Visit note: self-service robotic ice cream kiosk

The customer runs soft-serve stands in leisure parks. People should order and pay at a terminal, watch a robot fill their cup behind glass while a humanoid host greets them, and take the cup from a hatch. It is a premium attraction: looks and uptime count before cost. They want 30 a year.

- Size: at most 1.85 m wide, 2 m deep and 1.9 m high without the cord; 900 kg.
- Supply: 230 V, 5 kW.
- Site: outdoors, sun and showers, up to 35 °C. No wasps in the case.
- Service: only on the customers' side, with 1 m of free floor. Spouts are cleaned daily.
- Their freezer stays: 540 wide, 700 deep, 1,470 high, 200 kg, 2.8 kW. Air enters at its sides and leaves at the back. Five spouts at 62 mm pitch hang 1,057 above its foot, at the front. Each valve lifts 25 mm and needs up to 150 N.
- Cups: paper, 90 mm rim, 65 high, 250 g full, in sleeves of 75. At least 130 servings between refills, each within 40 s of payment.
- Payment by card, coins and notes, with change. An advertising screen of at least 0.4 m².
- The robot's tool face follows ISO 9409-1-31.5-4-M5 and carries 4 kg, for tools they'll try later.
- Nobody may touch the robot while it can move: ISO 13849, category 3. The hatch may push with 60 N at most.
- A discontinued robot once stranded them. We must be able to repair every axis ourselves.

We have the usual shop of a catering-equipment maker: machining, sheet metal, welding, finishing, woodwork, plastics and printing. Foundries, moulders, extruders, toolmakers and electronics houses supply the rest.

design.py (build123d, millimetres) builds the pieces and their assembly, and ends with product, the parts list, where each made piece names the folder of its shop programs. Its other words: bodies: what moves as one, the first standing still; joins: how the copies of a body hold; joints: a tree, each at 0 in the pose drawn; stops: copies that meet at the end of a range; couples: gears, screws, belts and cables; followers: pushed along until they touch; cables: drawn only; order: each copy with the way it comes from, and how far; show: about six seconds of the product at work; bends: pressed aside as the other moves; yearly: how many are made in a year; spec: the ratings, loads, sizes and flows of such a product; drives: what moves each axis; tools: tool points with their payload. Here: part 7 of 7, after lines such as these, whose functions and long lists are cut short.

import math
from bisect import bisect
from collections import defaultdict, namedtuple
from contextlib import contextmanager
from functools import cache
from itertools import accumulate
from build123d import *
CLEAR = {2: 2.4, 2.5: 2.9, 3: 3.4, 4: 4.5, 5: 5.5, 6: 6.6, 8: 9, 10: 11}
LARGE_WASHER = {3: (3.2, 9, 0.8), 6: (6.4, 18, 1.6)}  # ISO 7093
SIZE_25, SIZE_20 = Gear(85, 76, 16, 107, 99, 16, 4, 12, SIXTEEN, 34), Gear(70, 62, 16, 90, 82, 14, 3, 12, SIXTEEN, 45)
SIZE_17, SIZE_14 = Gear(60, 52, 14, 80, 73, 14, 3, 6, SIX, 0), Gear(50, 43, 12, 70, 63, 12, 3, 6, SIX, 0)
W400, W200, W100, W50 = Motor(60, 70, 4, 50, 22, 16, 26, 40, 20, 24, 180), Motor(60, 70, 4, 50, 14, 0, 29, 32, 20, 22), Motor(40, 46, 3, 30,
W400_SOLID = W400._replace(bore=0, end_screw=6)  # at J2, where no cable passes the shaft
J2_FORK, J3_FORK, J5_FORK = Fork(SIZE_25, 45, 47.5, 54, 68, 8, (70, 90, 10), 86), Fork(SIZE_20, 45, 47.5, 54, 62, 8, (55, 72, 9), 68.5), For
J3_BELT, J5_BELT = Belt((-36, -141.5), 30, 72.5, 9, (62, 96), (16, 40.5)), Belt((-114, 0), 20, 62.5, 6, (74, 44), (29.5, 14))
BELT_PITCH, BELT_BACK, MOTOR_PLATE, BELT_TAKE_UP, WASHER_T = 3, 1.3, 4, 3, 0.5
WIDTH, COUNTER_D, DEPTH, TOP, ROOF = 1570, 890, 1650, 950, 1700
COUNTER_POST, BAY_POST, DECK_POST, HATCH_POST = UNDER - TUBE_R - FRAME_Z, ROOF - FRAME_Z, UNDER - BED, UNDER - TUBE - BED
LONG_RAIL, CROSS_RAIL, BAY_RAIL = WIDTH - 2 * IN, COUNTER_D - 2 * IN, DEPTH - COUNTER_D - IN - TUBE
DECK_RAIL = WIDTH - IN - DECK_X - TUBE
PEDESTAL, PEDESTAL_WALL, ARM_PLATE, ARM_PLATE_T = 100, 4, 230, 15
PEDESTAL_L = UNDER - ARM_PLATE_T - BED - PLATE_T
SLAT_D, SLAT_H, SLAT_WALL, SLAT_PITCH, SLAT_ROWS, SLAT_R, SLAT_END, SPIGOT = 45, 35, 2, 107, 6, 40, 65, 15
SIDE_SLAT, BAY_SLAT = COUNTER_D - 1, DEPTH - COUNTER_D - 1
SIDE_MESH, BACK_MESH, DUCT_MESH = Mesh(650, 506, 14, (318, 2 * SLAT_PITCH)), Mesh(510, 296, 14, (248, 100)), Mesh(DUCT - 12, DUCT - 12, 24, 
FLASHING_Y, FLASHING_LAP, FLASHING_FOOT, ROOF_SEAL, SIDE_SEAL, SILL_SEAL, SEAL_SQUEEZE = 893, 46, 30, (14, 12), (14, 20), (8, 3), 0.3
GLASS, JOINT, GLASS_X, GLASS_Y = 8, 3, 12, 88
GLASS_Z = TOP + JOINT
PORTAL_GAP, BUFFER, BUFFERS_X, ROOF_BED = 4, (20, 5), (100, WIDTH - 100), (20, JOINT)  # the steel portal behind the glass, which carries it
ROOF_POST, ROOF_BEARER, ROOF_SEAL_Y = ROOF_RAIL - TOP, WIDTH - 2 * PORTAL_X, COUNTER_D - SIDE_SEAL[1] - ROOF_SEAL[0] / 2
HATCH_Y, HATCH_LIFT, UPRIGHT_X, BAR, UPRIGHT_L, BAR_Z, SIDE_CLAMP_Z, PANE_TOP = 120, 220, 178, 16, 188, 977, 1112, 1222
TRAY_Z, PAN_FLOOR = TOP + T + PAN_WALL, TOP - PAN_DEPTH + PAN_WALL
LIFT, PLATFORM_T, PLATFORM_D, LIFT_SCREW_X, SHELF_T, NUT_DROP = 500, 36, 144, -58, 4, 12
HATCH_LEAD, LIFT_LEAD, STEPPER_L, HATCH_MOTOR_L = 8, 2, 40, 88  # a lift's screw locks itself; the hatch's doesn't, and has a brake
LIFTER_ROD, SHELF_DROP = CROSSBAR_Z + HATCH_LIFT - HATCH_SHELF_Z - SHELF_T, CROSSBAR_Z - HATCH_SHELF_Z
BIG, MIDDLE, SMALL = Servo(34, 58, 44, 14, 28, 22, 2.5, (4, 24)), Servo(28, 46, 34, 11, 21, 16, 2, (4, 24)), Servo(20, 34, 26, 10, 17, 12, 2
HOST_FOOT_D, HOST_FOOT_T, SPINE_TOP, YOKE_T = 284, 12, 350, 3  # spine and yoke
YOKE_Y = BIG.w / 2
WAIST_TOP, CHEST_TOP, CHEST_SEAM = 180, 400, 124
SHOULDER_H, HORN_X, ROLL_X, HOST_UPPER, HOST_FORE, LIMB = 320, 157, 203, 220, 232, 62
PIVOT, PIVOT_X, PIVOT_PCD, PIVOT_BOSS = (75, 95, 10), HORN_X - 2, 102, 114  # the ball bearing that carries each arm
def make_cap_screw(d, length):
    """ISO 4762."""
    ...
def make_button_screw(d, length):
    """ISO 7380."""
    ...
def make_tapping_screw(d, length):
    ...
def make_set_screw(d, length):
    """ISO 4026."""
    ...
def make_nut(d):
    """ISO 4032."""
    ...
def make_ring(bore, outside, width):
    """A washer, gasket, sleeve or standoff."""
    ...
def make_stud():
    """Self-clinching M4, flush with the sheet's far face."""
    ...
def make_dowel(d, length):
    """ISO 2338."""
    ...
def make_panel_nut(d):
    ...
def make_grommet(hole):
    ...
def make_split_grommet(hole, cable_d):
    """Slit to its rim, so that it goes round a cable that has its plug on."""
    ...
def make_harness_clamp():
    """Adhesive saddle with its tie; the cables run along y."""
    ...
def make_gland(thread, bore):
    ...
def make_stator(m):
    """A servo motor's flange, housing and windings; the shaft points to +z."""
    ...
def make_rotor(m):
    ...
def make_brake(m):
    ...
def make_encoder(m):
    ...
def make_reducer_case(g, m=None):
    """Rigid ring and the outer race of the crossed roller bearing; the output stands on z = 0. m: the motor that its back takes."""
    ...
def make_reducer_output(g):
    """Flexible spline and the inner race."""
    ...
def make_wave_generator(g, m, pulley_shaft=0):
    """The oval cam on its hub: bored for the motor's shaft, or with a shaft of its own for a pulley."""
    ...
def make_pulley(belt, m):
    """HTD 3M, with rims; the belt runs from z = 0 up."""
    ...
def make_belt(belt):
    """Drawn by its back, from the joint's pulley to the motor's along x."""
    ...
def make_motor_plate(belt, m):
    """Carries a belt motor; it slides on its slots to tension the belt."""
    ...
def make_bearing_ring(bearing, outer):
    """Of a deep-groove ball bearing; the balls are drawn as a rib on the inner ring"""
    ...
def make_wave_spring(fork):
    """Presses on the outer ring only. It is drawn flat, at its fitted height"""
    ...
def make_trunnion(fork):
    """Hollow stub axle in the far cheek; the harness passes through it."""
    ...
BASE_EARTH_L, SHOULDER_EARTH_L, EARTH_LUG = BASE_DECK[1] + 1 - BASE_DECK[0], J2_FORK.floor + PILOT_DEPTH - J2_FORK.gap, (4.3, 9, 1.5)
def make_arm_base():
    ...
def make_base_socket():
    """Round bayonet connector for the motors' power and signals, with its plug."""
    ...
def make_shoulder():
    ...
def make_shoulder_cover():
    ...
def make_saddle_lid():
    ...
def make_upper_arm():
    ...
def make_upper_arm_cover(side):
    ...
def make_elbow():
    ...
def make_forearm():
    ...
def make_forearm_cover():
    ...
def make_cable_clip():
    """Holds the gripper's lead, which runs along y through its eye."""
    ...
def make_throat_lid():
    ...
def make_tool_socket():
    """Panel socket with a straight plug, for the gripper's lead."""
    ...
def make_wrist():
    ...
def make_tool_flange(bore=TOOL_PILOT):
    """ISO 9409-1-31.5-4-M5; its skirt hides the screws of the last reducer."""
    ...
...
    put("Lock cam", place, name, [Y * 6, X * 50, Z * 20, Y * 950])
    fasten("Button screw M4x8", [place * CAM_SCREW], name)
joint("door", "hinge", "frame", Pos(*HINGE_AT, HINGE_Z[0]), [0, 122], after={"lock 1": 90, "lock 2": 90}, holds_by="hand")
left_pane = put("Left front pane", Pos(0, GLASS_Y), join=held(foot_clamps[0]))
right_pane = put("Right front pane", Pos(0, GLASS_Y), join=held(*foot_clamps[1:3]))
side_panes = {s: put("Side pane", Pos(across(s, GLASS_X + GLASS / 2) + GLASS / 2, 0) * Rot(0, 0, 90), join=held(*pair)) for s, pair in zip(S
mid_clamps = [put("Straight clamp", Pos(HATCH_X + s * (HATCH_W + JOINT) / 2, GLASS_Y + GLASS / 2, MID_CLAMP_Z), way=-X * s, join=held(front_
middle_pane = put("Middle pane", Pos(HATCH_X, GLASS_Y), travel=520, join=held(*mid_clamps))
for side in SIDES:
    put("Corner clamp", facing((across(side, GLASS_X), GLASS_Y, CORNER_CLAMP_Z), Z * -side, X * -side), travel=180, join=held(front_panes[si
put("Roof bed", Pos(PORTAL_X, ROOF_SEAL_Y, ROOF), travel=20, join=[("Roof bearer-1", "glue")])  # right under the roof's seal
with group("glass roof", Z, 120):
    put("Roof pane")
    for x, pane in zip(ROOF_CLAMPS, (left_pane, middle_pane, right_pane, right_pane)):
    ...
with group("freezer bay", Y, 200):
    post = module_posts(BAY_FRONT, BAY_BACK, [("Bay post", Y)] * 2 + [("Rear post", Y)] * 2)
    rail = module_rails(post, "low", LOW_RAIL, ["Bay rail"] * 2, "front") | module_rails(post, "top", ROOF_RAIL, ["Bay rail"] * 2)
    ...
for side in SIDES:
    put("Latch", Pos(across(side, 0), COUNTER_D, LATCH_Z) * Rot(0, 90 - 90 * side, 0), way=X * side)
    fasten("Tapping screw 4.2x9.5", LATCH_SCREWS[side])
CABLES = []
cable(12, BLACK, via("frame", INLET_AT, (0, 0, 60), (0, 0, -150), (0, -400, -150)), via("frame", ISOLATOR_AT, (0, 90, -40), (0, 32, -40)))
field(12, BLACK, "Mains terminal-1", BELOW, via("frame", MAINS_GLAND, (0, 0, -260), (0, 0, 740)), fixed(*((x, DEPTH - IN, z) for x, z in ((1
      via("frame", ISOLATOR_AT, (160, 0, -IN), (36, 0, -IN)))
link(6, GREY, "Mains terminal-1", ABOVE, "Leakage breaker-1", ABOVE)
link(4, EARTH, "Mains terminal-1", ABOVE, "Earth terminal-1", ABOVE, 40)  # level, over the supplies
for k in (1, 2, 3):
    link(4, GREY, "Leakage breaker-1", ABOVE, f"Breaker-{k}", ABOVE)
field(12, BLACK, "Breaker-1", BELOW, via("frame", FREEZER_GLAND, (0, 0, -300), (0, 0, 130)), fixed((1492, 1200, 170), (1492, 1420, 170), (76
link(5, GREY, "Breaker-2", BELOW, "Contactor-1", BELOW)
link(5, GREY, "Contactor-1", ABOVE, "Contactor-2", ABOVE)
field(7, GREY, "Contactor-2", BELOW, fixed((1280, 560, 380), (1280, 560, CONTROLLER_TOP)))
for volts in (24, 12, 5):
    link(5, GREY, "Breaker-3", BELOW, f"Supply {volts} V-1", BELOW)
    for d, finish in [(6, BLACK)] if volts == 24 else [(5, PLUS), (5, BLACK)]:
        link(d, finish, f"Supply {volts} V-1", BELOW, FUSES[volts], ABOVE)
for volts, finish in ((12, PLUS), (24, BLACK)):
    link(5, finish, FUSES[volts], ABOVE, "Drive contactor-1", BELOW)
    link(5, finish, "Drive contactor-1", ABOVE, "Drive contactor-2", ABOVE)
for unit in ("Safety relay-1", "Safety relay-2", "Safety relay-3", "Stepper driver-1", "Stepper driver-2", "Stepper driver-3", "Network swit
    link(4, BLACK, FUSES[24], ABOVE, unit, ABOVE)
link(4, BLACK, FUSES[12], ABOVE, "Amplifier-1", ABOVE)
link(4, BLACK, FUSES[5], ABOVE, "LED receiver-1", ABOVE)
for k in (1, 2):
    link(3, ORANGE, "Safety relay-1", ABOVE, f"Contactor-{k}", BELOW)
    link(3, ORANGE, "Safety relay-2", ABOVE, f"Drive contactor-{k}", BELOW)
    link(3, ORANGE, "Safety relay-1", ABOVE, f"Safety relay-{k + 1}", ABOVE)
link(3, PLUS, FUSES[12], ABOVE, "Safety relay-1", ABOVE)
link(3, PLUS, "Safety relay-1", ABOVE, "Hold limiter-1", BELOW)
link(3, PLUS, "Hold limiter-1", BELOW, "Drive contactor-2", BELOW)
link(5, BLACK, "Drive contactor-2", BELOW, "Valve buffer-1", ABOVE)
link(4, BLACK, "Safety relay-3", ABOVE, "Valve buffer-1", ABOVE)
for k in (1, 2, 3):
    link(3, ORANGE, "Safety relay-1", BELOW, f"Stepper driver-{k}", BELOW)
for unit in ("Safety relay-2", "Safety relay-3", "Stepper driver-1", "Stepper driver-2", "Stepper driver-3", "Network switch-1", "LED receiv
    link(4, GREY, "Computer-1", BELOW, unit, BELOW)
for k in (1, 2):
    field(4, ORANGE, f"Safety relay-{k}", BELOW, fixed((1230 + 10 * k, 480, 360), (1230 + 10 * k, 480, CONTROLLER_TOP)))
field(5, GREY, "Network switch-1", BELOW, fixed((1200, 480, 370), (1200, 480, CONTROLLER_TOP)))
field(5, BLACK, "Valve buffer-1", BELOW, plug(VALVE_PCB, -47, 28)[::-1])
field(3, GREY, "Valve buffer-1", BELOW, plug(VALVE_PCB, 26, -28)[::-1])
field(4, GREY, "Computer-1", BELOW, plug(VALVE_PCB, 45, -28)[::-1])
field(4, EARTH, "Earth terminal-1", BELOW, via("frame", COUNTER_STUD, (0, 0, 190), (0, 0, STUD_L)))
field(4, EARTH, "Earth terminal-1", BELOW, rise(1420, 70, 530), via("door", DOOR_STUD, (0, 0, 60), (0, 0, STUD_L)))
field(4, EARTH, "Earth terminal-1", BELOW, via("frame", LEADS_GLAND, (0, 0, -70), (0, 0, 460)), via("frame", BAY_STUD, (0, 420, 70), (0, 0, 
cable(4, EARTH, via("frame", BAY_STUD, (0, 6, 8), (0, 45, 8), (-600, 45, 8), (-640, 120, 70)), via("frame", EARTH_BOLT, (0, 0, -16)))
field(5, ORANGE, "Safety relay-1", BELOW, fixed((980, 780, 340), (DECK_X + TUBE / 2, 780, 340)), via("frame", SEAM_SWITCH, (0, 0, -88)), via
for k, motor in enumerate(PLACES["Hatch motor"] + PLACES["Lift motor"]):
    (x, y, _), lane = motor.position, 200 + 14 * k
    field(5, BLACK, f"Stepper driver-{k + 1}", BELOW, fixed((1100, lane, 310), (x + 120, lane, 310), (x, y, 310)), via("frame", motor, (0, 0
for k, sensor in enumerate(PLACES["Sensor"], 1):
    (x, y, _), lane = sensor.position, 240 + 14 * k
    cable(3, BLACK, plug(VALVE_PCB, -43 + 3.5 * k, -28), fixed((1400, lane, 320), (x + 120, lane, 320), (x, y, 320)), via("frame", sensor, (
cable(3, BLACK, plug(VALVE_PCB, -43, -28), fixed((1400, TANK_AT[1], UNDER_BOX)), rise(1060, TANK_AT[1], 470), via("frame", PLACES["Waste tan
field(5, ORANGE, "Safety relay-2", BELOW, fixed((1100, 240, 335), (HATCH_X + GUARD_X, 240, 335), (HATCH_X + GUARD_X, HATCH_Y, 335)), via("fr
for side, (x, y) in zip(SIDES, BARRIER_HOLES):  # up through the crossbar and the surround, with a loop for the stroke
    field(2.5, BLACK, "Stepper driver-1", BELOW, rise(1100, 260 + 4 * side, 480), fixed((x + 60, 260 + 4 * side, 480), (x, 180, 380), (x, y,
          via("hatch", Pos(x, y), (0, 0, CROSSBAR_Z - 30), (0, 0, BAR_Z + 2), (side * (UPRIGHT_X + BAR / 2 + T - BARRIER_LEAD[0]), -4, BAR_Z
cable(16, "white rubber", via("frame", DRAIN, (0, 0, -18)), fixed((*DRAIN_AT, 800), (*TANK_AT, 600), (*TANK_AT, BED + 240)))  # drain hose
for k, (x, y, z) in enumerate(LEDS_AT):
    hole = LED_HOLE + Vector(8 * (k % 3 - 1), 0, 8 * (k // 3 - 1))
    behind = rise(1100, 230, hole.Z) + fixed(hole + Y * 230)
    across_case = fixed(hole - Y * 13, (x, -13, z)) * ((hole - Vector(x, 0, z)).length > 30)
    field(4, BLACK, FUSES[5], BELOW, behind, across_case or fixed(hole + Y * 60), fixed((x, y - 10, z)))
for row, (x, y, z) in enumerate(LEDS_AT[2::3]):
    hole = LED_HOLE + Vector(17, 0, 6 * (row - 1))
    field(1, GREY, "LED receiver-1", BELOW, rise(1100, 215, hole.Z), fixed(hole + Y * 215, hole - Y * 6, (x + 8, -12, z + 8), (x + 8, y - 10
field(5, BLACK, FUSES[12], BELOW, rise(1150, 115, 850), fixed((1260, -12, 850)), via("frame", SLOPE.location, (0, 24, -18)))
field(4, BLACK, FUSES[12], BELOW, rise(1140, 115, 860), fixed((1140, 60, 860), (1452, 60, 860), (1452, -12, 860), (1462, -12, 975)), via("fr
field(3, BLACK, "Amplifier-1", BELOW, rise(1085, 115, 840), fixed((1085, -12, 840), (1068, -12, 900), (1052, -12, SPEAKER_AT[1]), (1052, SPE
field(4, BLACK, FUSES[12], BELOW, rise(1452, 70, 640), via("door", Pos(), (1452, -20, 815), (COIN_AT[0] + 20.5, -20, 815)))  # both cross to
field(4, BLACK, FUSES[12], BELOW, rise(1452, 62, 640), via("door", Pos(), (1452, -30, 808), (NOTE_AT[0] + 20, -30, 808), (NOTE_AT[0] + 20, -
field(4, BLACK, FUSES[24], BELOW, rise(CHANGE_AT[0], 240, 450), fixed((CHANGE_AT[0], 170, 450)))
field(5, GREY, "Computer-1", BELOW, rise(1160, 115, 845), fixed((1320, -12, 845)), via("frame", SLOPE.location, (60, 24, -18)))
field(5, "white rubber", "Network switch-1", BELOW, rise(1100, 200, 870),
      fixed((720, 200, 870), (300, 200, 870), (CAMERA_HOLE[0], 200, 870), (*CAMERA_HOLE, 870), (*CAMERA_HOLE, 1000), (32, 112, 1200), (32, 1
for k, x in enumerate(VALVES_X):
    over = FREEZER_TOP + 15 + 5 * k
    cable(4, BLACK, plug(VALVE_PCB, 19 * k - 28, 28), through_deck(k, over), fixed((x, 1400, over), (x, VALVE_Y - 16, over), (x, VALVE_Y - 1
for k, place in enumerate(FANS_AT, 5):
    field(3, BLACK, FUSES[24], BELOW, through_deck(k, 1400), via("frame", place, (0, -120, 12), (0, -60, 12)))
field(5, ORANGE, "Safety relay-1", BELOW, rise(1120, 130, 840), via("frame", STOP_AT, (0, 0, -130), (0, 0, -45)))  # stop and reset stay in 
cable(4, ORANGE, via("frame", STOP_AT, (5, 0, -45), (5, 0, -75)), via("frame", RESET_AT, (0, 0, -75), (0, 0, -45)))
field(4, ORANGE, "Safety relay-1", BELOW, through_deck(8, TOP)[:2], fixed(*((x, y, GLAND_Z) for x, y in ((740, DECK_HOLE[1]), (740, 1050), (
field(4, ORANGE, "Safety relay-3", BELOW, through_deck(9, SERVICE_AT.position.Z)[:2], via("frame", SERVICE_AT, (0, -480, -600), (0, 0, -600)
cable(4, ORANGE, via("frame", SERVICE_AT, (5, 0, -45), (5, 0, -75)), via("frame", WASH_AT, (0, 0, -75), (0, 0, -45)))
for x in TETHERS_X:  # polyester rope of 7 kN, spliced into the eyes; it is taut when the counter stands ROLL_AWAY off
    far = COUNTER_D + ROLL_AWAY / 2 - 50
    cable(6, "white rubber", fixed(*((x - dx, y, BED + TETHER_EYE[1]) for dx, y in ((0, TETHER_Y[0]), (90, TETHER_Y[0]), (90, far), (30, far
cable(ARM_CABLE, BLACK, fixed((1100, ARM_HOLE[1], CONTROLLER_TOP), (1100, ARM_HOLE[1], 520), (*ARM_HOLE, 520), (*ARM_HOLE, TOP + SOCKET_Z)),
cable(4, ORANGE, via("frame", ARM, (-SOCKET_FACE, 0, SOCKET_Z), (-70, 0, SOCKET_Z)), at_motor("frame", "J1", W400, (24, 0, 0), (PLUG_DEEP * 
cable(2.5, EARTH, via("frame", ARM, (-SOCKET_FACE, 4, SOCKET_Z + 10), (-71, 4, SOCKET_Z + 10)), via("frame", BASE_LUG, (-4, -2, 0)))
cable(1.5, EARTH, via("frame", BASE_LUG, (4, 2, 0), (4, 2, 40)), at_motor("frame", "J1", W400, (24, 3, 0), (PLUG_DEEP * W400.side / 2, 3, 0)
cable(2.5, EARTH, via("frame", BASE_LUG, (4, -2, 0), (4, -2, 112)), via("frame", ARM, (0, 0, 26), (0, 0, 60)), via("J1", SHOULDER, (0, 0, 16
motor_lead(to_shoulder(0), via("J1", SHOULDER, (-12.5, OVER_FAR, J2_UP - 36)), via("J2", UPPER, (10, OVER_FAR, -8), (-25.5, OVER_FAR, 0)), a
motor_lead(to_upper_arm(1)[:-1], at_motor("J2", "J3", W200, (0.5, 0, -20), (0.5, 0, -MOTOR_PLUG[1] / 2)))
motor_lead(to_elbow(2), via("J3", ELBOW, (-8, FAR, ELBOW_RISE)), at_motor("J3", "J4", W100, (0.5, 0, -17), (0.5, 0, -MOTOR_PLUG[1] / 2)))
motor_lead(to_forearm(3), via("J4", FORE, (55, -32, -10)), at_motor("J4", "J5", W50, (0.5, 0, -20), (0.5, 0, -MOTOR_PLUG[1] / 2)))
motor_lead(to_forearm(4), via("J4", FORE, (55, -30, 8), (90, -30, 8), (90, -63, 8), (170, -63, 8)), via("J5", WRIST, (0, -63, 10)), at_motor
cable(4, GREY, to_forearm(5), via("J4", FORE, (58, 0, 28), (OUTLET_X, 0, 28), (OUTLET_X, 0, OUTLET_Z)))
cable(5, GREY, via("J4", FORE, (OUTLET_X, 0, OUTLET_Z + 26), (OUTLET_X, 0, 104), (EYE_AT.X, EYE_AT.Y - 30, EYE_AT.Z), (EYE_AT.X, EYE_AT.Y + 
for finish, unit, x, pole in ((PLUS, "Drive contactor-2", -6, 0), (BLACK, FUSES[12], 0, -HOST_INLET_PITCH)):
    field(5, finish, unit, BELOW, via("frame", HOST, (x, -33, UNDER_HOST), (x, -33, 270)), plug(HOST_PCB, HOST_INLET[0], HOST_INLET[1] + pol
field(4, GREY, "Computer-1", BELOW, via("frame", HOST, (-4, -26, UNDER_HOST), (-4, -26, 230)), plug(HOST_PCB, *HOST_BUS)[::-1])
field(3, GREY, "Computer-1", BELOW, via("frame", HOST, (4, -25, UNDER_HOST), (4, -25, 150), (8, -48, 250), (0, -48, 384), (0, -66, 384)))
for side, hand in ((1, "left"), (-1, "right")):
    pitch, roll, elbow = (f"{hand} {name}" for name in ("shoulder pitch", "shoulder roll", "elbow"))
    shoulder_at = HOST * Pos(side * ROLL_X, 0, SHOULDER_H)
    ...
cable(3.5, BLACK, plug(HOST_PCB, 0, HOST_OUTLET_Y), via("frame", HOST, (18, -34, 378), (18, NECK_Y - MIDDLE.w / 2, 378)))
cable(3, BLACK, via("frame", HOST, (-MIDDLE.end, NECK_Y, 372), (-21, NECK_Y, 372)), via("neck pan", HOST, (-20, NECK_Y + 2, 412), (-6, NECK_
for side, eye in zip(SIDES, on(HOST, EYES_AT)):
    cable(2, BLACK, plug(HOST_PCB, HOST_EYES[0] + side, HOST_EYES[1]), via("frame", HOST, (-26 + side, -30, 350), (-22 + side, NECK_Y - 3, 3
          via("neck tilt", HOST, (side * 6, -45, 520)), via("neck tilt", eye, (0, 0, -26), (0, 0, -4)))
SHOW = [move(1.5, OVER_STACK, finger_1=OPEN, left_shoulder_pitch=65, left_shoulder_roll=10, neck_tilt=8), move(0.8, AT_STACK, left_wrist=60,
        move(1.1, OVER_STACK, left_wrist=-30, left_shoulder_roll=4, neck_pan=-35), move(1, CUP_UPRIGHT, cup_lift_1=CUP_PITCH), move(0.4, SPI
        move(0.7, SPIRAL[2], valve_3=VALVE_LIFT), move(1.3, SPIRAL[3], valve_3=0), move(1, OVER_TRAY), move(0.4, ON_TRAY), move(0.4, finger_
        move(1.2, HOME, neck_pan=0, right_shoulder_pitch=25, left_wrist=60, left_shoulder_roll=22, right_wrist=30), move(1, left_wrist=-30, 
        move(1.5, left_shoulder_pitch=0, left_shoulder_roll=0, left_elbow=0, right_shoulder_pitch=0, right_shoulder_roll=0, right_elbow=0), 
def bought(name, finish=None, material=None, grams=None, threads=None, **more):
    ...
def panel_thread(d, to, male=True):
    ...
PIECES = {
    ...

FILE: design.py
    "Wash button": bought("hold-to-run push button 22 mm, two channels, 24 V", "white plastic", "PA6", 40, panel_thread(22, -14)),
    "Gland M20": bought("cable gland M20", "black plastic", "PA6", 10, panel_thread(20, -8)),
    "Gland M32": bought("cable gland M32 with eleven-hole insert, one hole plugged", "black plastic", "PA6", 30, panel_thread(32, -8)),
    "Button screw M3x8": bought("ISO7380 M3x8"),
    "Button screw M4x8": bought("ISO7380 M4x8"),
    "Button screw M4x10": bought("ISO7380 M4x10"),
    "Button screw M4x16": bought("ISO7380 M4x16"),
    "Button screw M5x25": bought("ISO7380 M5x25"),
    "Button screw M6x12": bought("ISO7380 M6x12"),
    "Button screw M6x16": bought("ISO7380 M6x16"),
    "Button screw M6x25": bought("ISO7380 M6x25"),
    "Screw M2x8": bought("ISO4762 M2x8"),
    "Screw M2x10": bought("ISO4762 M2x10"),
    "Screw M2.5x6": bought("ISO4762 M2.5x6"),
    "Screw M2.5x8": bought("ISO4762 M2.5x8"),
    "Screw M2.5x10": bought("ISO4762 M2.5x10"),
    "Screw M2.5x12": bought("ISO4762 M2.5x12"),
    "Screw M3x8": bought("ISO4762 M3x8"),
    "Screw M3x10": bought("ISO4762 M3x10"),
    "Screw M3x12": bought("ISO4762 M3x12"),
    "Screw M3x14": bought("ISO4762 M3x14"),
    "Screw M3x16": bought("ISO4762 M3x16"),
    "Screw M3x18": bought("ISO4762 M3x18"),
    "Screw M3x20": bought("ISO4762 M3x20"),
    "Screw M4x8": bought("ISO4762 M4x8"),
    "Screw M4x10": bought("ISO4762 M4x10"),
    "Screw M4x12": bought("ISO4762 M4x12"),
    "Screw M4x16": bought("ISO4762 M4x16"),
    "Screw M4x22": bought("ISO4762 M4x22"),
    "Screw M4x25": bought("ISO4762 M4x25"),
    "Screw M5x10": bought("ISO4762 M5x10"),
    "Screw M5x12": bought("ISO4762 M5x12"),
    "Screw M5x16": bought("ISO4762 M5x16"),
    "Screw M6x12": bought("ISO4762 M6x12"),
    "Screw M6x16": bought("ISO4762 M6x16"),
    "Screw M6x20": bought("ISO4762 M6x20"),
    "Screw M8x16": bought("ISO4762 M8x16"),
    "Screw M10x30": bought("ISO4762 M10x30"),
    "Set screw M3x4": bought("ISO4026 M3x4"),
    "Tapping screw 2.9x9.5": bought("TAPPING 2.9x9.5"),
    "Tapping screw 2.9x13": bought("TAPPING 2.9x13"),
    "Tapping screw 2.9x19": bought("TAPPING 2.9x19"),
    "Tapping screw 3.5x19": bought("TAPPING 3.5x19"),
    "Tapping screw 3.5x38": bought("TAPPING 3.5x38"),
    "Tapping screw 4.2x9.5": bought("TAPPING 4.2x9.5"),
    "Tapping screw 4.2x13": bought("TAPPING 4.2x13"),
    "Tapping screw 4.2x19": bought("TAPPING 4.2x19"),
}

if __name__ == "__main__":
    def copies(piece, shape):
        return [place * shape for place in PLACES[piece]]

    assembly = Compound(children=[
        *copies("Counter post", make_tube(COUNTER_POST)),  # Counter post
        *copies("Drilled post", make_tube(COUNTER_POST, GEAR_POST_HOLES)),  # Drilled post
        *copies("Long rail", make_tube(LONG_RAIL)),  # Long rail
        *copies("Dock rail", make_tube(LONG_RAIL, DOCK_HOLES)),  # Dock rail
        *copies("Dock pin", make_dock_pin()),  # Dock pin
        *copies("Dock bush", make_dock_bush()),  # Dock bush
        *copies("Cross rail", make_tube(CROSS_RAIL)),  # Cross rail
        *copies("Left clamp rail", make_tube(CROSS_RAIL, CLAMP_RAIL_HOLES[-1])),  # Left clamp rail
        *copies("Right clamp rail", make_tube(CROSS_RAIL, CLAMP_RAIL_HOLES[1])),  # Right clamp rail
        *copies("Pedestal", make_tube(PEDESTAL_L, (), PEDESTAL, PEDESTAL_WALL)),  # Pedestal
        *copies("Roof post", make_mitred_tube(ROOF_POST, False)),  # Roof post
        *copies("Roof bearer", make_mitred_tube(ROOF_BEARER, True)),  # Roof bearer
        *copies("Bay post", make_tube(BAY_POST)),  # Bay post
        *copies("Rear post", make_tube(BAY_POST, REAR_POST_HOLES)),  # Rear post
        *copies("Bay rail", make_tube(BAY_RAIL)),  # Bay rail
        *copies("Freezer bearer", make_tube(BAY_RAIL, BEARER_HOLES)),  # Freezer bearer
        *copies("Deck post", make_tube(DECK_POST)),  # Deck post
        *copies("Hatch post", make_tube(HATCH_POST)),  # Hatch post
        *copies("Gland plate", make_gland_plate()),  # Gland plate
        *copies("Switch tab", make_switch_tab()),  # Switch tab
        *copies("Service tab", make_service_tab()),  # Service tab
        *copies("Tether eye", make_tether_eye()),  # Tether eye
        *copies("Deck rail", make_tube(DECK_RAIL)),  # Deck rail
        *copies("Foot plate", make_foot_plate()),  # Foot plate
        *copies("Pedestal foot", make_pedestal_foot()),  # Pedestal foot
        *copies("Arm plate", make_arm_plate()),  # Arm plate
        *copies("Host plate", make_host_plate()),  # Host plate
        *copies("Floor", make_floor()),  # Floor
        *copies("Bay floor", make_bay_floor()),  # Bay floor
        *copies("Tank tray", make_tank_tray()),  # Tank tray
        *copies("Hatch shelf", make_hatch_shelf()),  # Hatch shelf
        *copies("Worktop", make_worktop()),  # Worktop
        *copies("Left wall", make_side_wall(-1)),  # Left wall
        *copies("Right wall", make_side_wall(1)),  # Right wall
        *copies("Front wall", make_front_wall()),  # Front wall
        *copies("LED case", make_led_case()),  # LED case
        *copies("Bay wall", make_bay_wall()),  # Bay wall
        *copies("Bay roof", make_bay_roof()),  # Bay roof
        *copies("Flashing", make_flashing()),  # Flashing
        *copies("Deck", make_deck()),  # Deck
        *copies("Terminal body", make_terminal_body()),  # Terminal body
        *copies("Hinge side", make_hinge_side()),  # Hinge side
        *copies("Lock strip", make_lock_strip()),  # Lock strip
        *copies("Terminal door", make_terminal_door()),  # Terminal door
        *copies("Hood", make_hood()),  # Hood
        *copies("Hood back", make_hood_back()),  # Hood back
        *copies("Hood lug", make_lug(6)),  # Hood lug
        *copies("Body lug", make_lug(CLEAR[6])),  # Body lug
        *copies("Blanking disc", make_disc()),  # Blanking disc
        *copies("Back panel", make_back_panel()),  # Back panel
        *copies("Back wall", make_back_wall()),  # Back wall
        *copies("Surround", make_surround()),  # Surround
        *copies("Hatch sill", make_hatch_sill()),  # Hatch sill
        *copies("Tray", make_tray()),  # Tray
        *copies("Change cup", make_change_cup()),  # Change cup
        *copies("Upright", make_upright()),  # Upright
        *copies("Hatch bar", make_hatch_bar()),  # Hatch bar
        *copies("Hatch rod", make_hatch_rod()),  # Hatch rod
        *copies("Lift rod", make_lift_rod()),  # Lift rod
        *copies("Lifter rod", make_lift_rod(LIFTER_ROD)),  # Lifter rod
        *copies("Lift plate", make_lift_plate()),  # Lift plate
        *copies("Valve plate", make_valve_plate()),  # Valve plate
        *copies("Drip pan", make_drip_pan()),  # Drip pan
        *copies("Crossbar", make_crossbar()),  # Crossbar
        *copies("Lifter", make_lifter()),  # Lifter
        *copies("Gear plate", make_gear_plate()),  # Gear plate
        *copies("Gear end", make_gear_end()),  # Gear end
        *copies("Gear cover", make_gear_cover()),  # Gear cover
        *copies("Duct", make_duct()),  # Duct
        *copies("Side slat", make_slat(SIDE_SLAT)),  # Side slat
        *copies("Bay slat", make_slat(BAY_SLAT)),  # Bay slat
        *copies("Top slat", make_front_slat("Top slat")),  # Top slat
        *copies("Terminal slat", make_front_slat("Terminal slat")),  # Terminal slat
        *copies("Bottom slat", make_front_slat("Bottom slat")),  # Bottom slat
        *copies("Slat corner", make_slat_corner()),  # Slat corner
        *copies("Cup collar", make_collar()),  # Cup collar
        *copies("Cup lip", make_cup_lip()),  # Cup lip
        *copies("Collar plug", make_collar_plug()),  # Collar plug
        *copies("Puck", make_puck()),  # Puck
        *copies("Platform", make_platform()),  # Platform
        *copies("Arm base", make_arm_base()),  # Arm base
        *copies("Shoulder", make_shoulder()),  # Shoulder
        *copies("Upper arm", make_upper_arm()),  # Upper arm
        *copies("Elbow", make_elbow()),  # Elbow
        *copies("Forearm", make_forearm()),  # Forearm
        *copies("Wrist", make_wrist()),  # Wrist
        *copies("Shoulder cover", make_shoulder_cover()),  # Shoulder cover
        *copies("Belt cover", make_upper_arm_cover(1)),  # Belt cover
        *copies("Harness cover", make_upper_arm_cover(-1)),  # Harness cover
        *copies("Forearm cover", make_forearm_cover()),  # Forearm cover
        *copies("Saddle lid", make_saddle_lid()),  # Saddle lid
        *copies("Throat lid", make_throat_lid()),  # Throat lid
        *copies("Host foot", make_host_foot()),  # Host foot
        *copies("J3 motor plate", make_motor_plate(J3_BELT, W200)),  # J3 motor plate
        *copies("J5 motor plate", make_motor_plate(J5_BELT, W50)),  # J5 motor plate
        *copies("J2 trunnion", make_trunnion(J2_FORK)),  # J2 trunnion
        *copies("J3 trunnion", make_trunnion(J3_FORK)),  # J3 trunnion
        *copies("J5 trunnion", make_trunnion(J5_FORK)),  # J5 trunnion
        *copies("Tool flange", make_tool_flange()),  # Tool flange
        *copies("Gripper bracket", make_gripper_bracket()),  # Gripper bracket
        *copies("Finger", make_finger()),  # Finger
        *copies("Spine", make_tube(SPINE_TOP - HOST_FOOT_T, SPINE_HOLES)),  # Spine
        *copies("Yoke", make_yoke()),  # Yoke
        *copies("Waist", make_waist()),  # Waist
        *copies("Neck", make_neck()),  # Neck
        *copies("Neck bracket", make_neck_bracket()),  # Neck bracket
        *copies("Shoulder block", make_shoulder_block()),  # Shoulder block
        *copies("Left upper arm", make_host_upper_arm(1)),  # Left upper arm
        *copies("Right upper arm", make_host_upper_arm(-1)),  # Right upper arm
        *copies("Host forearm", make_host_forearm()),  # Host forearm
        *copies("Cuff", make_cuff()),  # Cuff
        *copies("Chest", make_chest(-1, (-CHEST_SEAM, CHEST_SEAM))),  # Chest
        *copies("Left flank", make_chest(-1, (CHEST_SEAM, ROLL_X))),  # Left flank
        *copies("Right flank", make_chest(-1, (-ROLL_X, -CHEST_SEAM))),  # Right flank
        *copies("Left back", make_chest(1, (0, ROLL_X))),  # Left back
        *copies("Right back", make_chest(1, (-ROLL_X, 0))),  # Right back
        *copies("Neck ring", make_neck_ring()),  # Neck ring
        *copies("Head", make_head()),  # Head
        *copies("Left hair", make_hair(1)),  # Left hair
        *copies("Right hair", make_hair(-1)),  # Right hair
        *copies("Left waist panel", make_side_panel(1)),  # Left waist panel
        *copies("Right waist panel", make_side_panel(-1)),  # Right waist panel
        *copies("Spacer", make_ring(4, 10, YOKE_Y)),  # Spacer
        *copies("Left hand", make_hand(1)),  # Left hand
        *copies("Right hand", make_hand(-1)),  # Right hand
        *copies("Valve board", make_board(VALVE_BOARD)),  # Valve board
        *copies("Host board", make_board(HOST_BOARD)),  # Host board
        *copies("Stator 400 W", make_stator(W400)),  # Stator 400 W
        *copies("Rotor 400 W", make_rotor(W400)),  # Rotor 400 W
        *copies("Brake 400 W", make_brake(W400)),  # Brake 400 W
        *copies("Encoder 400 W", make_encoder(W400)),  # Encoder 400 W
        *copies("Stator 400 W solid", make_stator(W400_SOLID)),  # Stator 400 W solid
        *copies("Rotor 400 W solid", make_rotor(W400_SOLID)),  # Rotor 400 W solid
        *copies("Brake 400 W solid", make_brake(W400_SOLID)),  # Brake 400 W solid
        *copies("Encoder 400 W solid", make_encoder(W400_SOLID)),  # Encoder 400 W solid
        *copies("Stator 200 W", make_stator(W200)),  # Stator 200 W
        *copies("Rotor 200 W", make_rotor(W200)),  # Rotor 200 W
        *copies("Brake 200 W", make_brake(W200)),  # Brake 200 W
        *copies("Encoder 200 W", make_encoder(W200)),  # Encoder 200 W
        *copies("Stator 100 W", make_stator(W100)),  # Stator 100 W
        *copies("Rotor 100 W", make_rotor(W100)),  # Rotor 100 W
        *copies("Brake 100 W", make_brake(W100)),  # Brake 100 W
        *copies("Encoder 100 W", make_encoder(W100)),  # Encoder 100 W
        *copies("Stator 50 W", make_stator(W50)),  # Stator 50 W
        *copies("Rotor 50 W", make_rotor(W50)),  # Rotor 50 W
        *copies("Brake 50 W", make_brake(W50)),  # Brake 50 W
        *copies("Encoder 50 W", make_encoder(W50)),  # Encoder 50 W
        *copies("J1 reducer", make_reducer_case(SIZE_25, W400)),  # J1 reducer
        *copies("J1 flexspline", make_reducer_output(SIZE_25)),  # J1 flexspline
        *copies("J1 wave generator", make_wave_generator(SIZE_25, W400)),  # J1 wave generator
        *copies("J2 reducer", make_reducer_case(SIZE_25)),  # J2 reducer
        *copies("J2 flexspline", make_reducer_output(SIZE_25)),  # J2 flexspline
        *copies("J2 wave generator", make_wave_generator(SIZE_25, W400_SOLID)),  # J2 wave generator
        *copies("J3 reducer", make_reducer_case(SIZE_20)),  # J3 reducer
        *copies("J3 flexspline", make_reducer_output(SIZE_20)),  # J3 flexspline
        *copies("J3 wave generator", make_wave_generator(SIZE_20, W200, 15)),  # J3 wave generator
        *copies("J4 reducer", make_reducer_case(SIZE_17, W100)),  # J4 reducer
        *copies("J4 flexspline", make_reducer_output(SIZE_17)),  # J4 flexspline
        *copies("J4 wave generator", make_wave_generator(SIZE_17, W100)),  # J4 wave generator
        *copies("J5 reducer", make_reducer_case(SIZE_14)),  # J5 reducer
        *copies("J5 flexspline", make_reducer_output(SIZE_14)),  # J5 flexspline
        *copies("J5 wave generator", make_wave_generator(SIZE_14, W50, 11)),  # J5 wave generator
        *copies("J6 reducer", make_reducer_case(SIZE_14, W50)),  # J6 reducer
        *copies("J6 flexspline", make_reducer_output(SIZE_14)),  # J6 flexspline
        *copies("J6 wave generator", make_wave_generator(SIZE_14, W50)),  # J6 wave generator
        *copies("J2 bearing inner ring", make_bearing_ring(J2_FORK.bearing, 0)),  # J2 bearing inner ring
        *copies("J2 bearing outer ring", make_bearing_ring(J2_FORK.bearing, 1)),  # J2 bearing outer ring
        *copies("J3 bearing inner ring", make_bearing_ring(J3_FORK.bearing, 0)),  # J3 bearing inner ring
        *copies("J3 bearing outer ring", make_bearing_ring(J3_FORK.bearing, 1)),  # J3 bearing outer ring
        *copies("J5 bearing inner ring", make_bearing_ring(J5_FORK.bearing, 0)),  # J5 bearing inner ring
        *copies("J5 bearing outer ring", make_bearing_ring(J5_FORK.bearing, 1)),  # J5 bearing outer ring
        *copies("J2 wave spring", make_wave_spring(J2_FORK)),  # J2 wave spring
        *copies("J3 wave spring", make_wave_spring(J3_FORK)),  # J3 wave spring
        *copies("J5 wave spring", make_wave_spring(J5_FORK)),  # J5 wave spring
        *copies("Pulley 30T", make_pulley(J3_BELT, W200)),  # Pulley 30T
        *copies("J3 belt", make_belt(J3_BELT)),  # J3 belt
        *copies("Pulley 20T", make_pulley(J5_BELT, W50)),  # Pulley 20T
        *copies("J5 belt", make_belt(J5_BELT)),  # J5 belt
        *copies("Base socket", make_base_socket()),  # Base socket
        *copies("Tool socket", make_tool_socket()),  # Tool socket
        *copies("Cable clip", make_cable_clip()),  # Cable clip
        *copies("Gripper", make_gripper_body()),  # Gripper
        *copies("Gripper jaw", make_gripper_jaw()),  # Gripper jaw
        *copies("Gripper spindle", make_gripper_spindle()),  # Gripper spindle
        *copies("Dowel 5x12", make_dowel(5, 12)),  # Dowel 5x12
        *copies("Dowel 6x24", make_dowel(6, 24)),  # Dowel 6x24
        *copies("Limb servo", make_servo(BIG)),  # Limb servo
        *copies("Limb servo horn", make_horn(BIG)),  # Limb servo horn
        *copies("Neck servo", make_servo(MIDDLE)),  # Neck servo
        *copies("Neck servo horn", make_horn(MIDDLE)),  # Neck servo horn
        *copies("Wrist servo", make_servo(SMALL)),  # Wrist servo
        *copies("Wrist servo horn", make_horn(SMALL)),  # Wrist servo horn
        *copies("Shoulder bearing inner ring", make_bearing_ring(PIVOT, 0)),  # Shoulder bearing inner ring
        *copies("Shoulder bearing outer ring", make_bearing_ring(PIVOT, 1)),  # Shoulder bearing outer ring
        *copies("Eye", make_eye()),  # Eye
        *copies("Lens", make_lens()),  # Lens
        *copies("Levelling castor", make_castor()),  # Levelling castor
        *copies("Swivel castor", make_swivel_castor()),  # Swivel castor
        *copies("Braked castor", make_swivel_castor(True)),  # Braked castor
        *copies("Handle", make_handle()),  # Handle
        *copies("Latch", make_latch()),  # Latch
        *copies("LED module", make_led_module()),  # LED module
        *copies("Lit LED module", make_led_module()),  # Lit LED module

        *copies("Left front pane", make_front_pane(-1)),  # Left front pane
        *copies("Right front pane", make_front_pane(1)),  # Right front pane
        *copies("Middle pane", make_middle_pane()),  # Middle pane
        *copies("Side pane", make_side_pane()),  # Side pane
        *copies("Roof pane", make_roof_pane()),  # Roof pane
        *copies("Hatch pane", make_hatch_pane()),  # Hatch pane
        *copies("Foot clamp", make_foot_clamp()),  # Foot clamp
        *copies("Straight clamp", make_straight_clamp()),  # Straight clamp
        *copies("Corner clamp", make_corner_clamp()),  # Corner clamp
        *copies("Roof seal", make_seal(ROOF_SEAL, WIDTH - 2 * GLASS_X)),  # Roof seal
        *copies("Side seal", make_seal(SIDE_SEAL, FLASHING_Z - 1 - GLASS_Z)),  # Side seal
        *copies("Sill seal", make_seal(SILL_SEAL, LONG_RAIL)),  # Sill seal
        *copies("Roof bed", make_seal(ROOF_BED, ROOF_BEARER)),  # Roof bed
        *copies("Buffer", make_buffer()),  # Buffer
        *copies("Camera", make_camera()),  # Camera
        *copies("Camera dome", make_camera_dome()),  # Camera dome
        *copies("Drain", make_drain()),  # Drain
        *copies("Drain gasket", make_ring(20, 28, GASKET_T)),  # Drain gasket
        *copies("Guide bush", make_guide_bush()),  # Guide bush
        *copies("Stud M4x10", make_stud()),  # Stud M4x10
        *copies("Nut M4", make_nut(4)),  # Nut M4
        *copies("Washer M3", make_ring(3.2, 7, WASHER_T)),  # Washer M3
        *copies("Large washer M3", make_ring(*LARGE_WASHER[3])),  # Large washer M3
        *copies("Large washer M6", make_ring(*LARGE_WASHER[6])),  # Large washer M6
        *copies("Hatch motor", make_stepper(HATCH_MOTOR_L)),  # Hatch motor
        *copies("Hatch screw", make_lead_screw(HATCH_LIFT + 45)),  # Hatch screw
        *copies("Hatch nut", make_lead_nut()),  # Hatch nut
        *copies("Lift motor", make_stepper(STEPPER_L)),  # Lift motor
        *copies("Lift screw", make_lead_screw(LIFT + 32)),  # Lift screw
        *copies("Lift nut", make_lead_nut()),  # Lift nut
        *copies("Light emitter", make_light_barrier(-1)),  # Light emitter
        *copies("Light receiver", make_light_barrier(1)),  # Light receiver
        *copies("Guard lock", make_guard_lock()),  # Guard lock
        *copies("Lock tongue", make_lock_tongue()),  # Lock tongue
        *copies("Damper", make_damper()),  # Damper
        *copies("Damper rod", make_damper_rod()),  # Damper rod
        *copies("Seam switch", make_sensor()),  # Seam switch
        *copies("Isolator", make_isolator()),  # Isolator
        *copies("Cup stack", make_cup_stack()),  # Cup stack
        *copies("Freezer", make_freezer()),  # Freezer
        *copies("Dispensing block", make_dispensing_block()),  # Dispensing block
        *copies("Freezer tray", make_freezer_tray()),  # Freezer tray
        *copies("Draw valve", make_draw_valve()),  # Draw valve
        *copies("Valve actuator", make_actuator()),  # Valve actuator
        *copies("Actuator rod", make_actuator_rod()),  # Actuator rod
        *copies("Quick-release pin", make_quick_pin()),  # Quick-release pin
        *copies("Hinge pin", make_hinge_half(1)),  # Hinge pin
        *copies("Hinge socket", make_hinge_half(-1)),  # Hinge socket
        *copies("Lock", make_lock_body()),  # Lock
        *copies("Lock plug", make_lock_plug()),  # Lock plug
        *copies("Lock cam", make_lock_cam()),  # Lock cam
        *copies("Sensor", make_sensor()),  # Sensor
        *copies("Panel nut M12", make_panel_nut(12)),  # Panel nut M12
        *copies("Panel nut M19", make_panel_nut(19)),  # Panel nut M19
        *copies("Panel nut M20", make_panel_nut(20)),  # Panel nut M20
        *copies("Panel nut M22", make_panel_nut(22)),  # Panel nut M22
        *copies("Panel nut M32", make_panel_nut(32)),  # Panel nut M32
        *copies("Coin acceptor", make_coin_acceptor()),  # Coin acceptor
        *copies("Note validator", make_note_validator()),  # Note validator
        *copies("Note cassette", make_note_cassette()),  # Note cassette
        *copies("Coin hopper", make_coin_hopper()),  # Coin hopper
        *copies("Screen", make_screen()),  # Screen
        *copies("Card reader", make_card_reader()),  # Card reader
        *copies("Speaker", make_speaker()),  # Speaker
        *copies("DIN rail", make_din_rail()),  # DIN rail
        *copies("Mains terminal", make_din_unit(*DIN_SIZES["Mains terminal"])),  # Mains terminal
        *copies("Fuse block", make_din_unit(*DIN_SIZES["Fuse block"])),  # Fuse block
        *copies("Leakage breaker", make_din_unit(*DIN_SIZES["Leakage breaker"])),  # Leakage breaker
        *copies("Breaker", make_din_unit(*DIN_SIZES["Breaker"])),  # Breaker
        *copies("Contactor", make_din_unit(*DIN_SIZES["Contactor"])),  # Contactor
        *copies("Drive contactor", make_din_unit(*DIN_SIZES["Drive contactor"])),  # Drive contactor
        *copies("Supply 24 V", make_din_unit(*DIN_SIZES["Supply 24 V"])),  # Supply 24 V
        *copies("Supply 12 V", make_din_unit(*DIN_SIZES["Supply 12 V"])),  # Supply 12 V
        *copies("Supply 5 V", make_din_unit(*DIN_SIZES["Supply 5 V"])),  # Supply 5 V
        *copies("Earth terminal", make_din_unit(*DIN_SIZES["Earth terminal"])),  # Earth terminal
        *copies("Safety relay", make_din_unit(*DIN_SIZES["Safety relay"])),  # Safety relay
        *copies("Valve buffer", make_din_unit(*DIN_SIZES["Valve buffer"])),  # Valve buffer
        *copies("Hold limiter", make_din_unit(*DIN_SIZES["Hold limiter"])),  # Hold limiter
        *copies("Stepper driver", make_din_unit(*DIN_SIZES["Stepper driver"])),  # Stepper driver
        *copies("Network switch", make_din_unit(*DIN_SIZES["Network switch"])),  # Network switch
        *copies("Computer", make_din_unit(*DIN_SIZES["Computer"])),  # Computer
        *copies("LED receiver", make_din_unit(*DIN_SIZES["LED receiver"])),  # LED receiver
        *copies("Amplifier", make_din_unit(*DIN_SIZES["Amplifier"])),  # Amplifier
        *copies("End stop", make_din_unit(DIN_GAP, 48, 40)),  # End stop
        *copies("Standoff", make_ring(3, 4.2, STANDOFF_L)),  # Standoff
        *copies("Long standoff", make_ring(3, 4.2, STANDOFF_L + 4)),  # Long standoff
        *copies("Nut M6", make_nut(6)),  # Nut M6
        *copies("Nut M5", make_nut(5)),  # Nut M5
        *copies("Arm controller", make_controller()),  # Arm controller
        *copies("Earth stud", make_earth_stud()),  # Earth stud
        *copies("Earth lug", make_ring(*EARTH_LUG)),  # Earth lug
        *copies("Grommet 10", make_grommet(10)),  # Grommet 10
        *copies("Grommet 30", make_grommet(30)),  # Grommet 30

        *copies("Split grommet", make_split_grommet(ARM_HOLE_D, ARM_CABLE)),  # Split grommet
        *copies("Harness clamp", make_harness_clamp()),  # Harness clamp
        *copies("Waste tank", make_waste_tank()),  # Waste tank
        *copies("Fan", make_fan()),  # Fan
        *copies("Fan guard", make_fan_guard()),  # Fan guard
        *copies("Side screen", make_mesh(SIDE_MESH)),  # Side screen
        *copies("Back screen", make_mesh(BACK_MESH)),  # Back screen
        *copies("Duct screen", make_mesh(DUCT_MESH)),  # Duct screen
        *copies("Stop button", make_stop_button()),  # Stop button
        *copies("Reset button", make_reset_button()),  # Reset button
        *copies("Service key", make_reset_button()),  # Service key
        *copies("Wash button", make_reset_button()),  # Wash button
        *copies("Gland M20", make_gland(20, 12)),  # Gland M20
        *copies("Gland M32", make_gland(32, 21)),  # Gland M32
        *copies("Button screw M3x8", make_button_screw(3, 8)),  # Button screw M3x8
        *copies("Button screw M4x8", make_button_screw(4, 8)),  # Button screw M4x8
        *copies("Button screw M4x10", make_button_screw(4, 10)),  # Button screw M4x10
        *copies("Button screw M4x16", make_button_screw(4, 16)),  # Button screw M4x16
        *copies("Button screw M5x25", make_button_screw(5, 25)),  # Button screw M5x25
        *copies("Button screw M6x12", make_button_screw(6, 12)),  # Button screw M6x12
        *copies("Button screw M6x16", make_button_screw(6, 16)),  # Button screw M6x16
        *copies("Button screw M6x25", make_button_screw(6, 25)),  # Button screw M6x25
        *copies("Screw M2x8", make_cap_screw(2, 8)),  # Screw M2x8
        *copies("Screw M2x10", make_cap_screw(2, 10)),  # Screw M2x10
        *copies("Screw M2.5x6", make_cap_screw(2.5, 6)),  # Screw M2.5x6
        *copies("Screw M2.5x8", make_cap_screw(2.5, 8)),  # Screw M2.5x8
        *copies("Screw M2.5x10", make_cap_screw(2.5, 10)),  # Screw M2.5x10
        *copies("Screw M2.5x12", make_cap_screw(2.5, 12)),  # Screw M2.5x12
        *copies("Screw M3x8", make_cap_screw(3, 8)),  # Screw M3x8
        *copies("Screw M3x10", make_cap_screw(3, 10)),  # Screw M3x10
        *copies("Screw M3x12", make_cap_screw(3, 12)),  # Screw M3x12
        *copies("Screw M3x14", make_cap_screw(3, 14)),  # Screw M3x14
        *copies("Screw M3x16", make_cap_screw(3, 16)),  # Screw M3x16
        *copies("Screw M3x18", make_cap_screw(3, 18)),  # Screw M3x18
        *copies("Screw M3x20", make_cap_screw(3, 20)),  # Screw M3x20
        *copies("Screw M4x8", make_cap_screw(4, 8)),  # Screw M4x8
        *copies("Screw M4x10", make_cap_screw(4, 10)),  # Screw M4x10
        *copies("Screw M4x12", make_cap_screw(4, 12)),  # Screw M4x12
        *copies("Screw M4x16", make_cap_screw(4, 16)),  # Screw M4x16
        *copies("Screw M4x22", make_cap_screw(4, 22)),  # Screw M4x22
        *copies("Screw M4x25", make_cap_screw(4, 25)),  # Screw M4x25
        *copies("Screw M5x10", make_cap_screw(5, 10)),  # Screw M5x10
        *copies("Screw M5x12", make_cap_screw(5, 12)),  # Screw M5x12
        *copies("Screw M5x16", make_cap_screw(5, 16)),  # Screw M5x16
        *copies("Screw M6x12", make_cap_screw(6, 12)),  # Screw M6x12
        *copies("Screw M6x16", make_cap_screw(6, 16)),  # Screw M6x16
        *copies("Screw M6x20", make_cap_screw(6, 20)),  # Screw M6x20
        *copies("Screw M8x16", make_cap_screw(8, 16)),  # Screw M8x16
        *copies("Screw M10x30", make_cap_screw(10, 30)),  # Screw M10x30
        *copies("Set screw M3x4", make_set_screw(3, 4)),  # Set screw M3x4
        *copies("Tapping screw 2.9x9.5", make_tapping_screw(2.9, 9.5)),  # Tapping screw 2.9x9.5
        *copies("Tapping screw 2.9x13", make_tapping_screw(2.9, 13)),  # Tapping screw 2.9x13
        *copies("Tapping screw 2.9x19", make_tapping_screw(2.9, 19)),  # Tapping screw 2.9x19
        *copies("Tapping screw 3.5x19", make_tapping_screw(3.5, 19)),  # Tapping screw 3.5x19
        *copies("Tapping screw 3.5x38", make_tapping_screw(3.5, 38)),  # Tapping screw 3.5x38
        *copies("Tapping screw 4.2x9.5", make_tapping_screw(4.2, 9.5)),  # Tapping screw 4.2x9.5
        *copies("Tapping screw 4.2x13", make_tapping_screw(4.2, 13)),  # Tapping screw 4.2x13
        *copies("Tapping screw 4.2x19", make_tapping_screw(4.2, 19)),  # Tapping screw 4.2x19
    ])

product = {
    "name": "Robotic ice cream kiosk",
    "yearly": 30,
    "pieces": PIECES,
    "bodies": dict(BODIES),
    "joins": JOINS,
    "joints": JOINTS,
    "stops": STOPS,
    "couples": COUPLES,
    "followers": FOLLOWERS,
    "bends": BENDS,
    "drives": DRIVES,
    "tools": [{"on": "Tool flange-1", "at": TOOL.position, "payload_kg": 4}],
    "cables": CABLES,
    "order": ORDER,
    "show": SHOW,
    "spec": {"size": [WIDTH + 2 * SLAT_D, None, None], "grams": 680000, "volts": 230, "watts": 5000,
             "flows": [{"of": "water", "bar": 0, "in": (*DRAIN_AT, PAN_FLOOR), "out": (*DRAIN_AT, PAN_FLOOR - 30), "bore": 10}]},
}
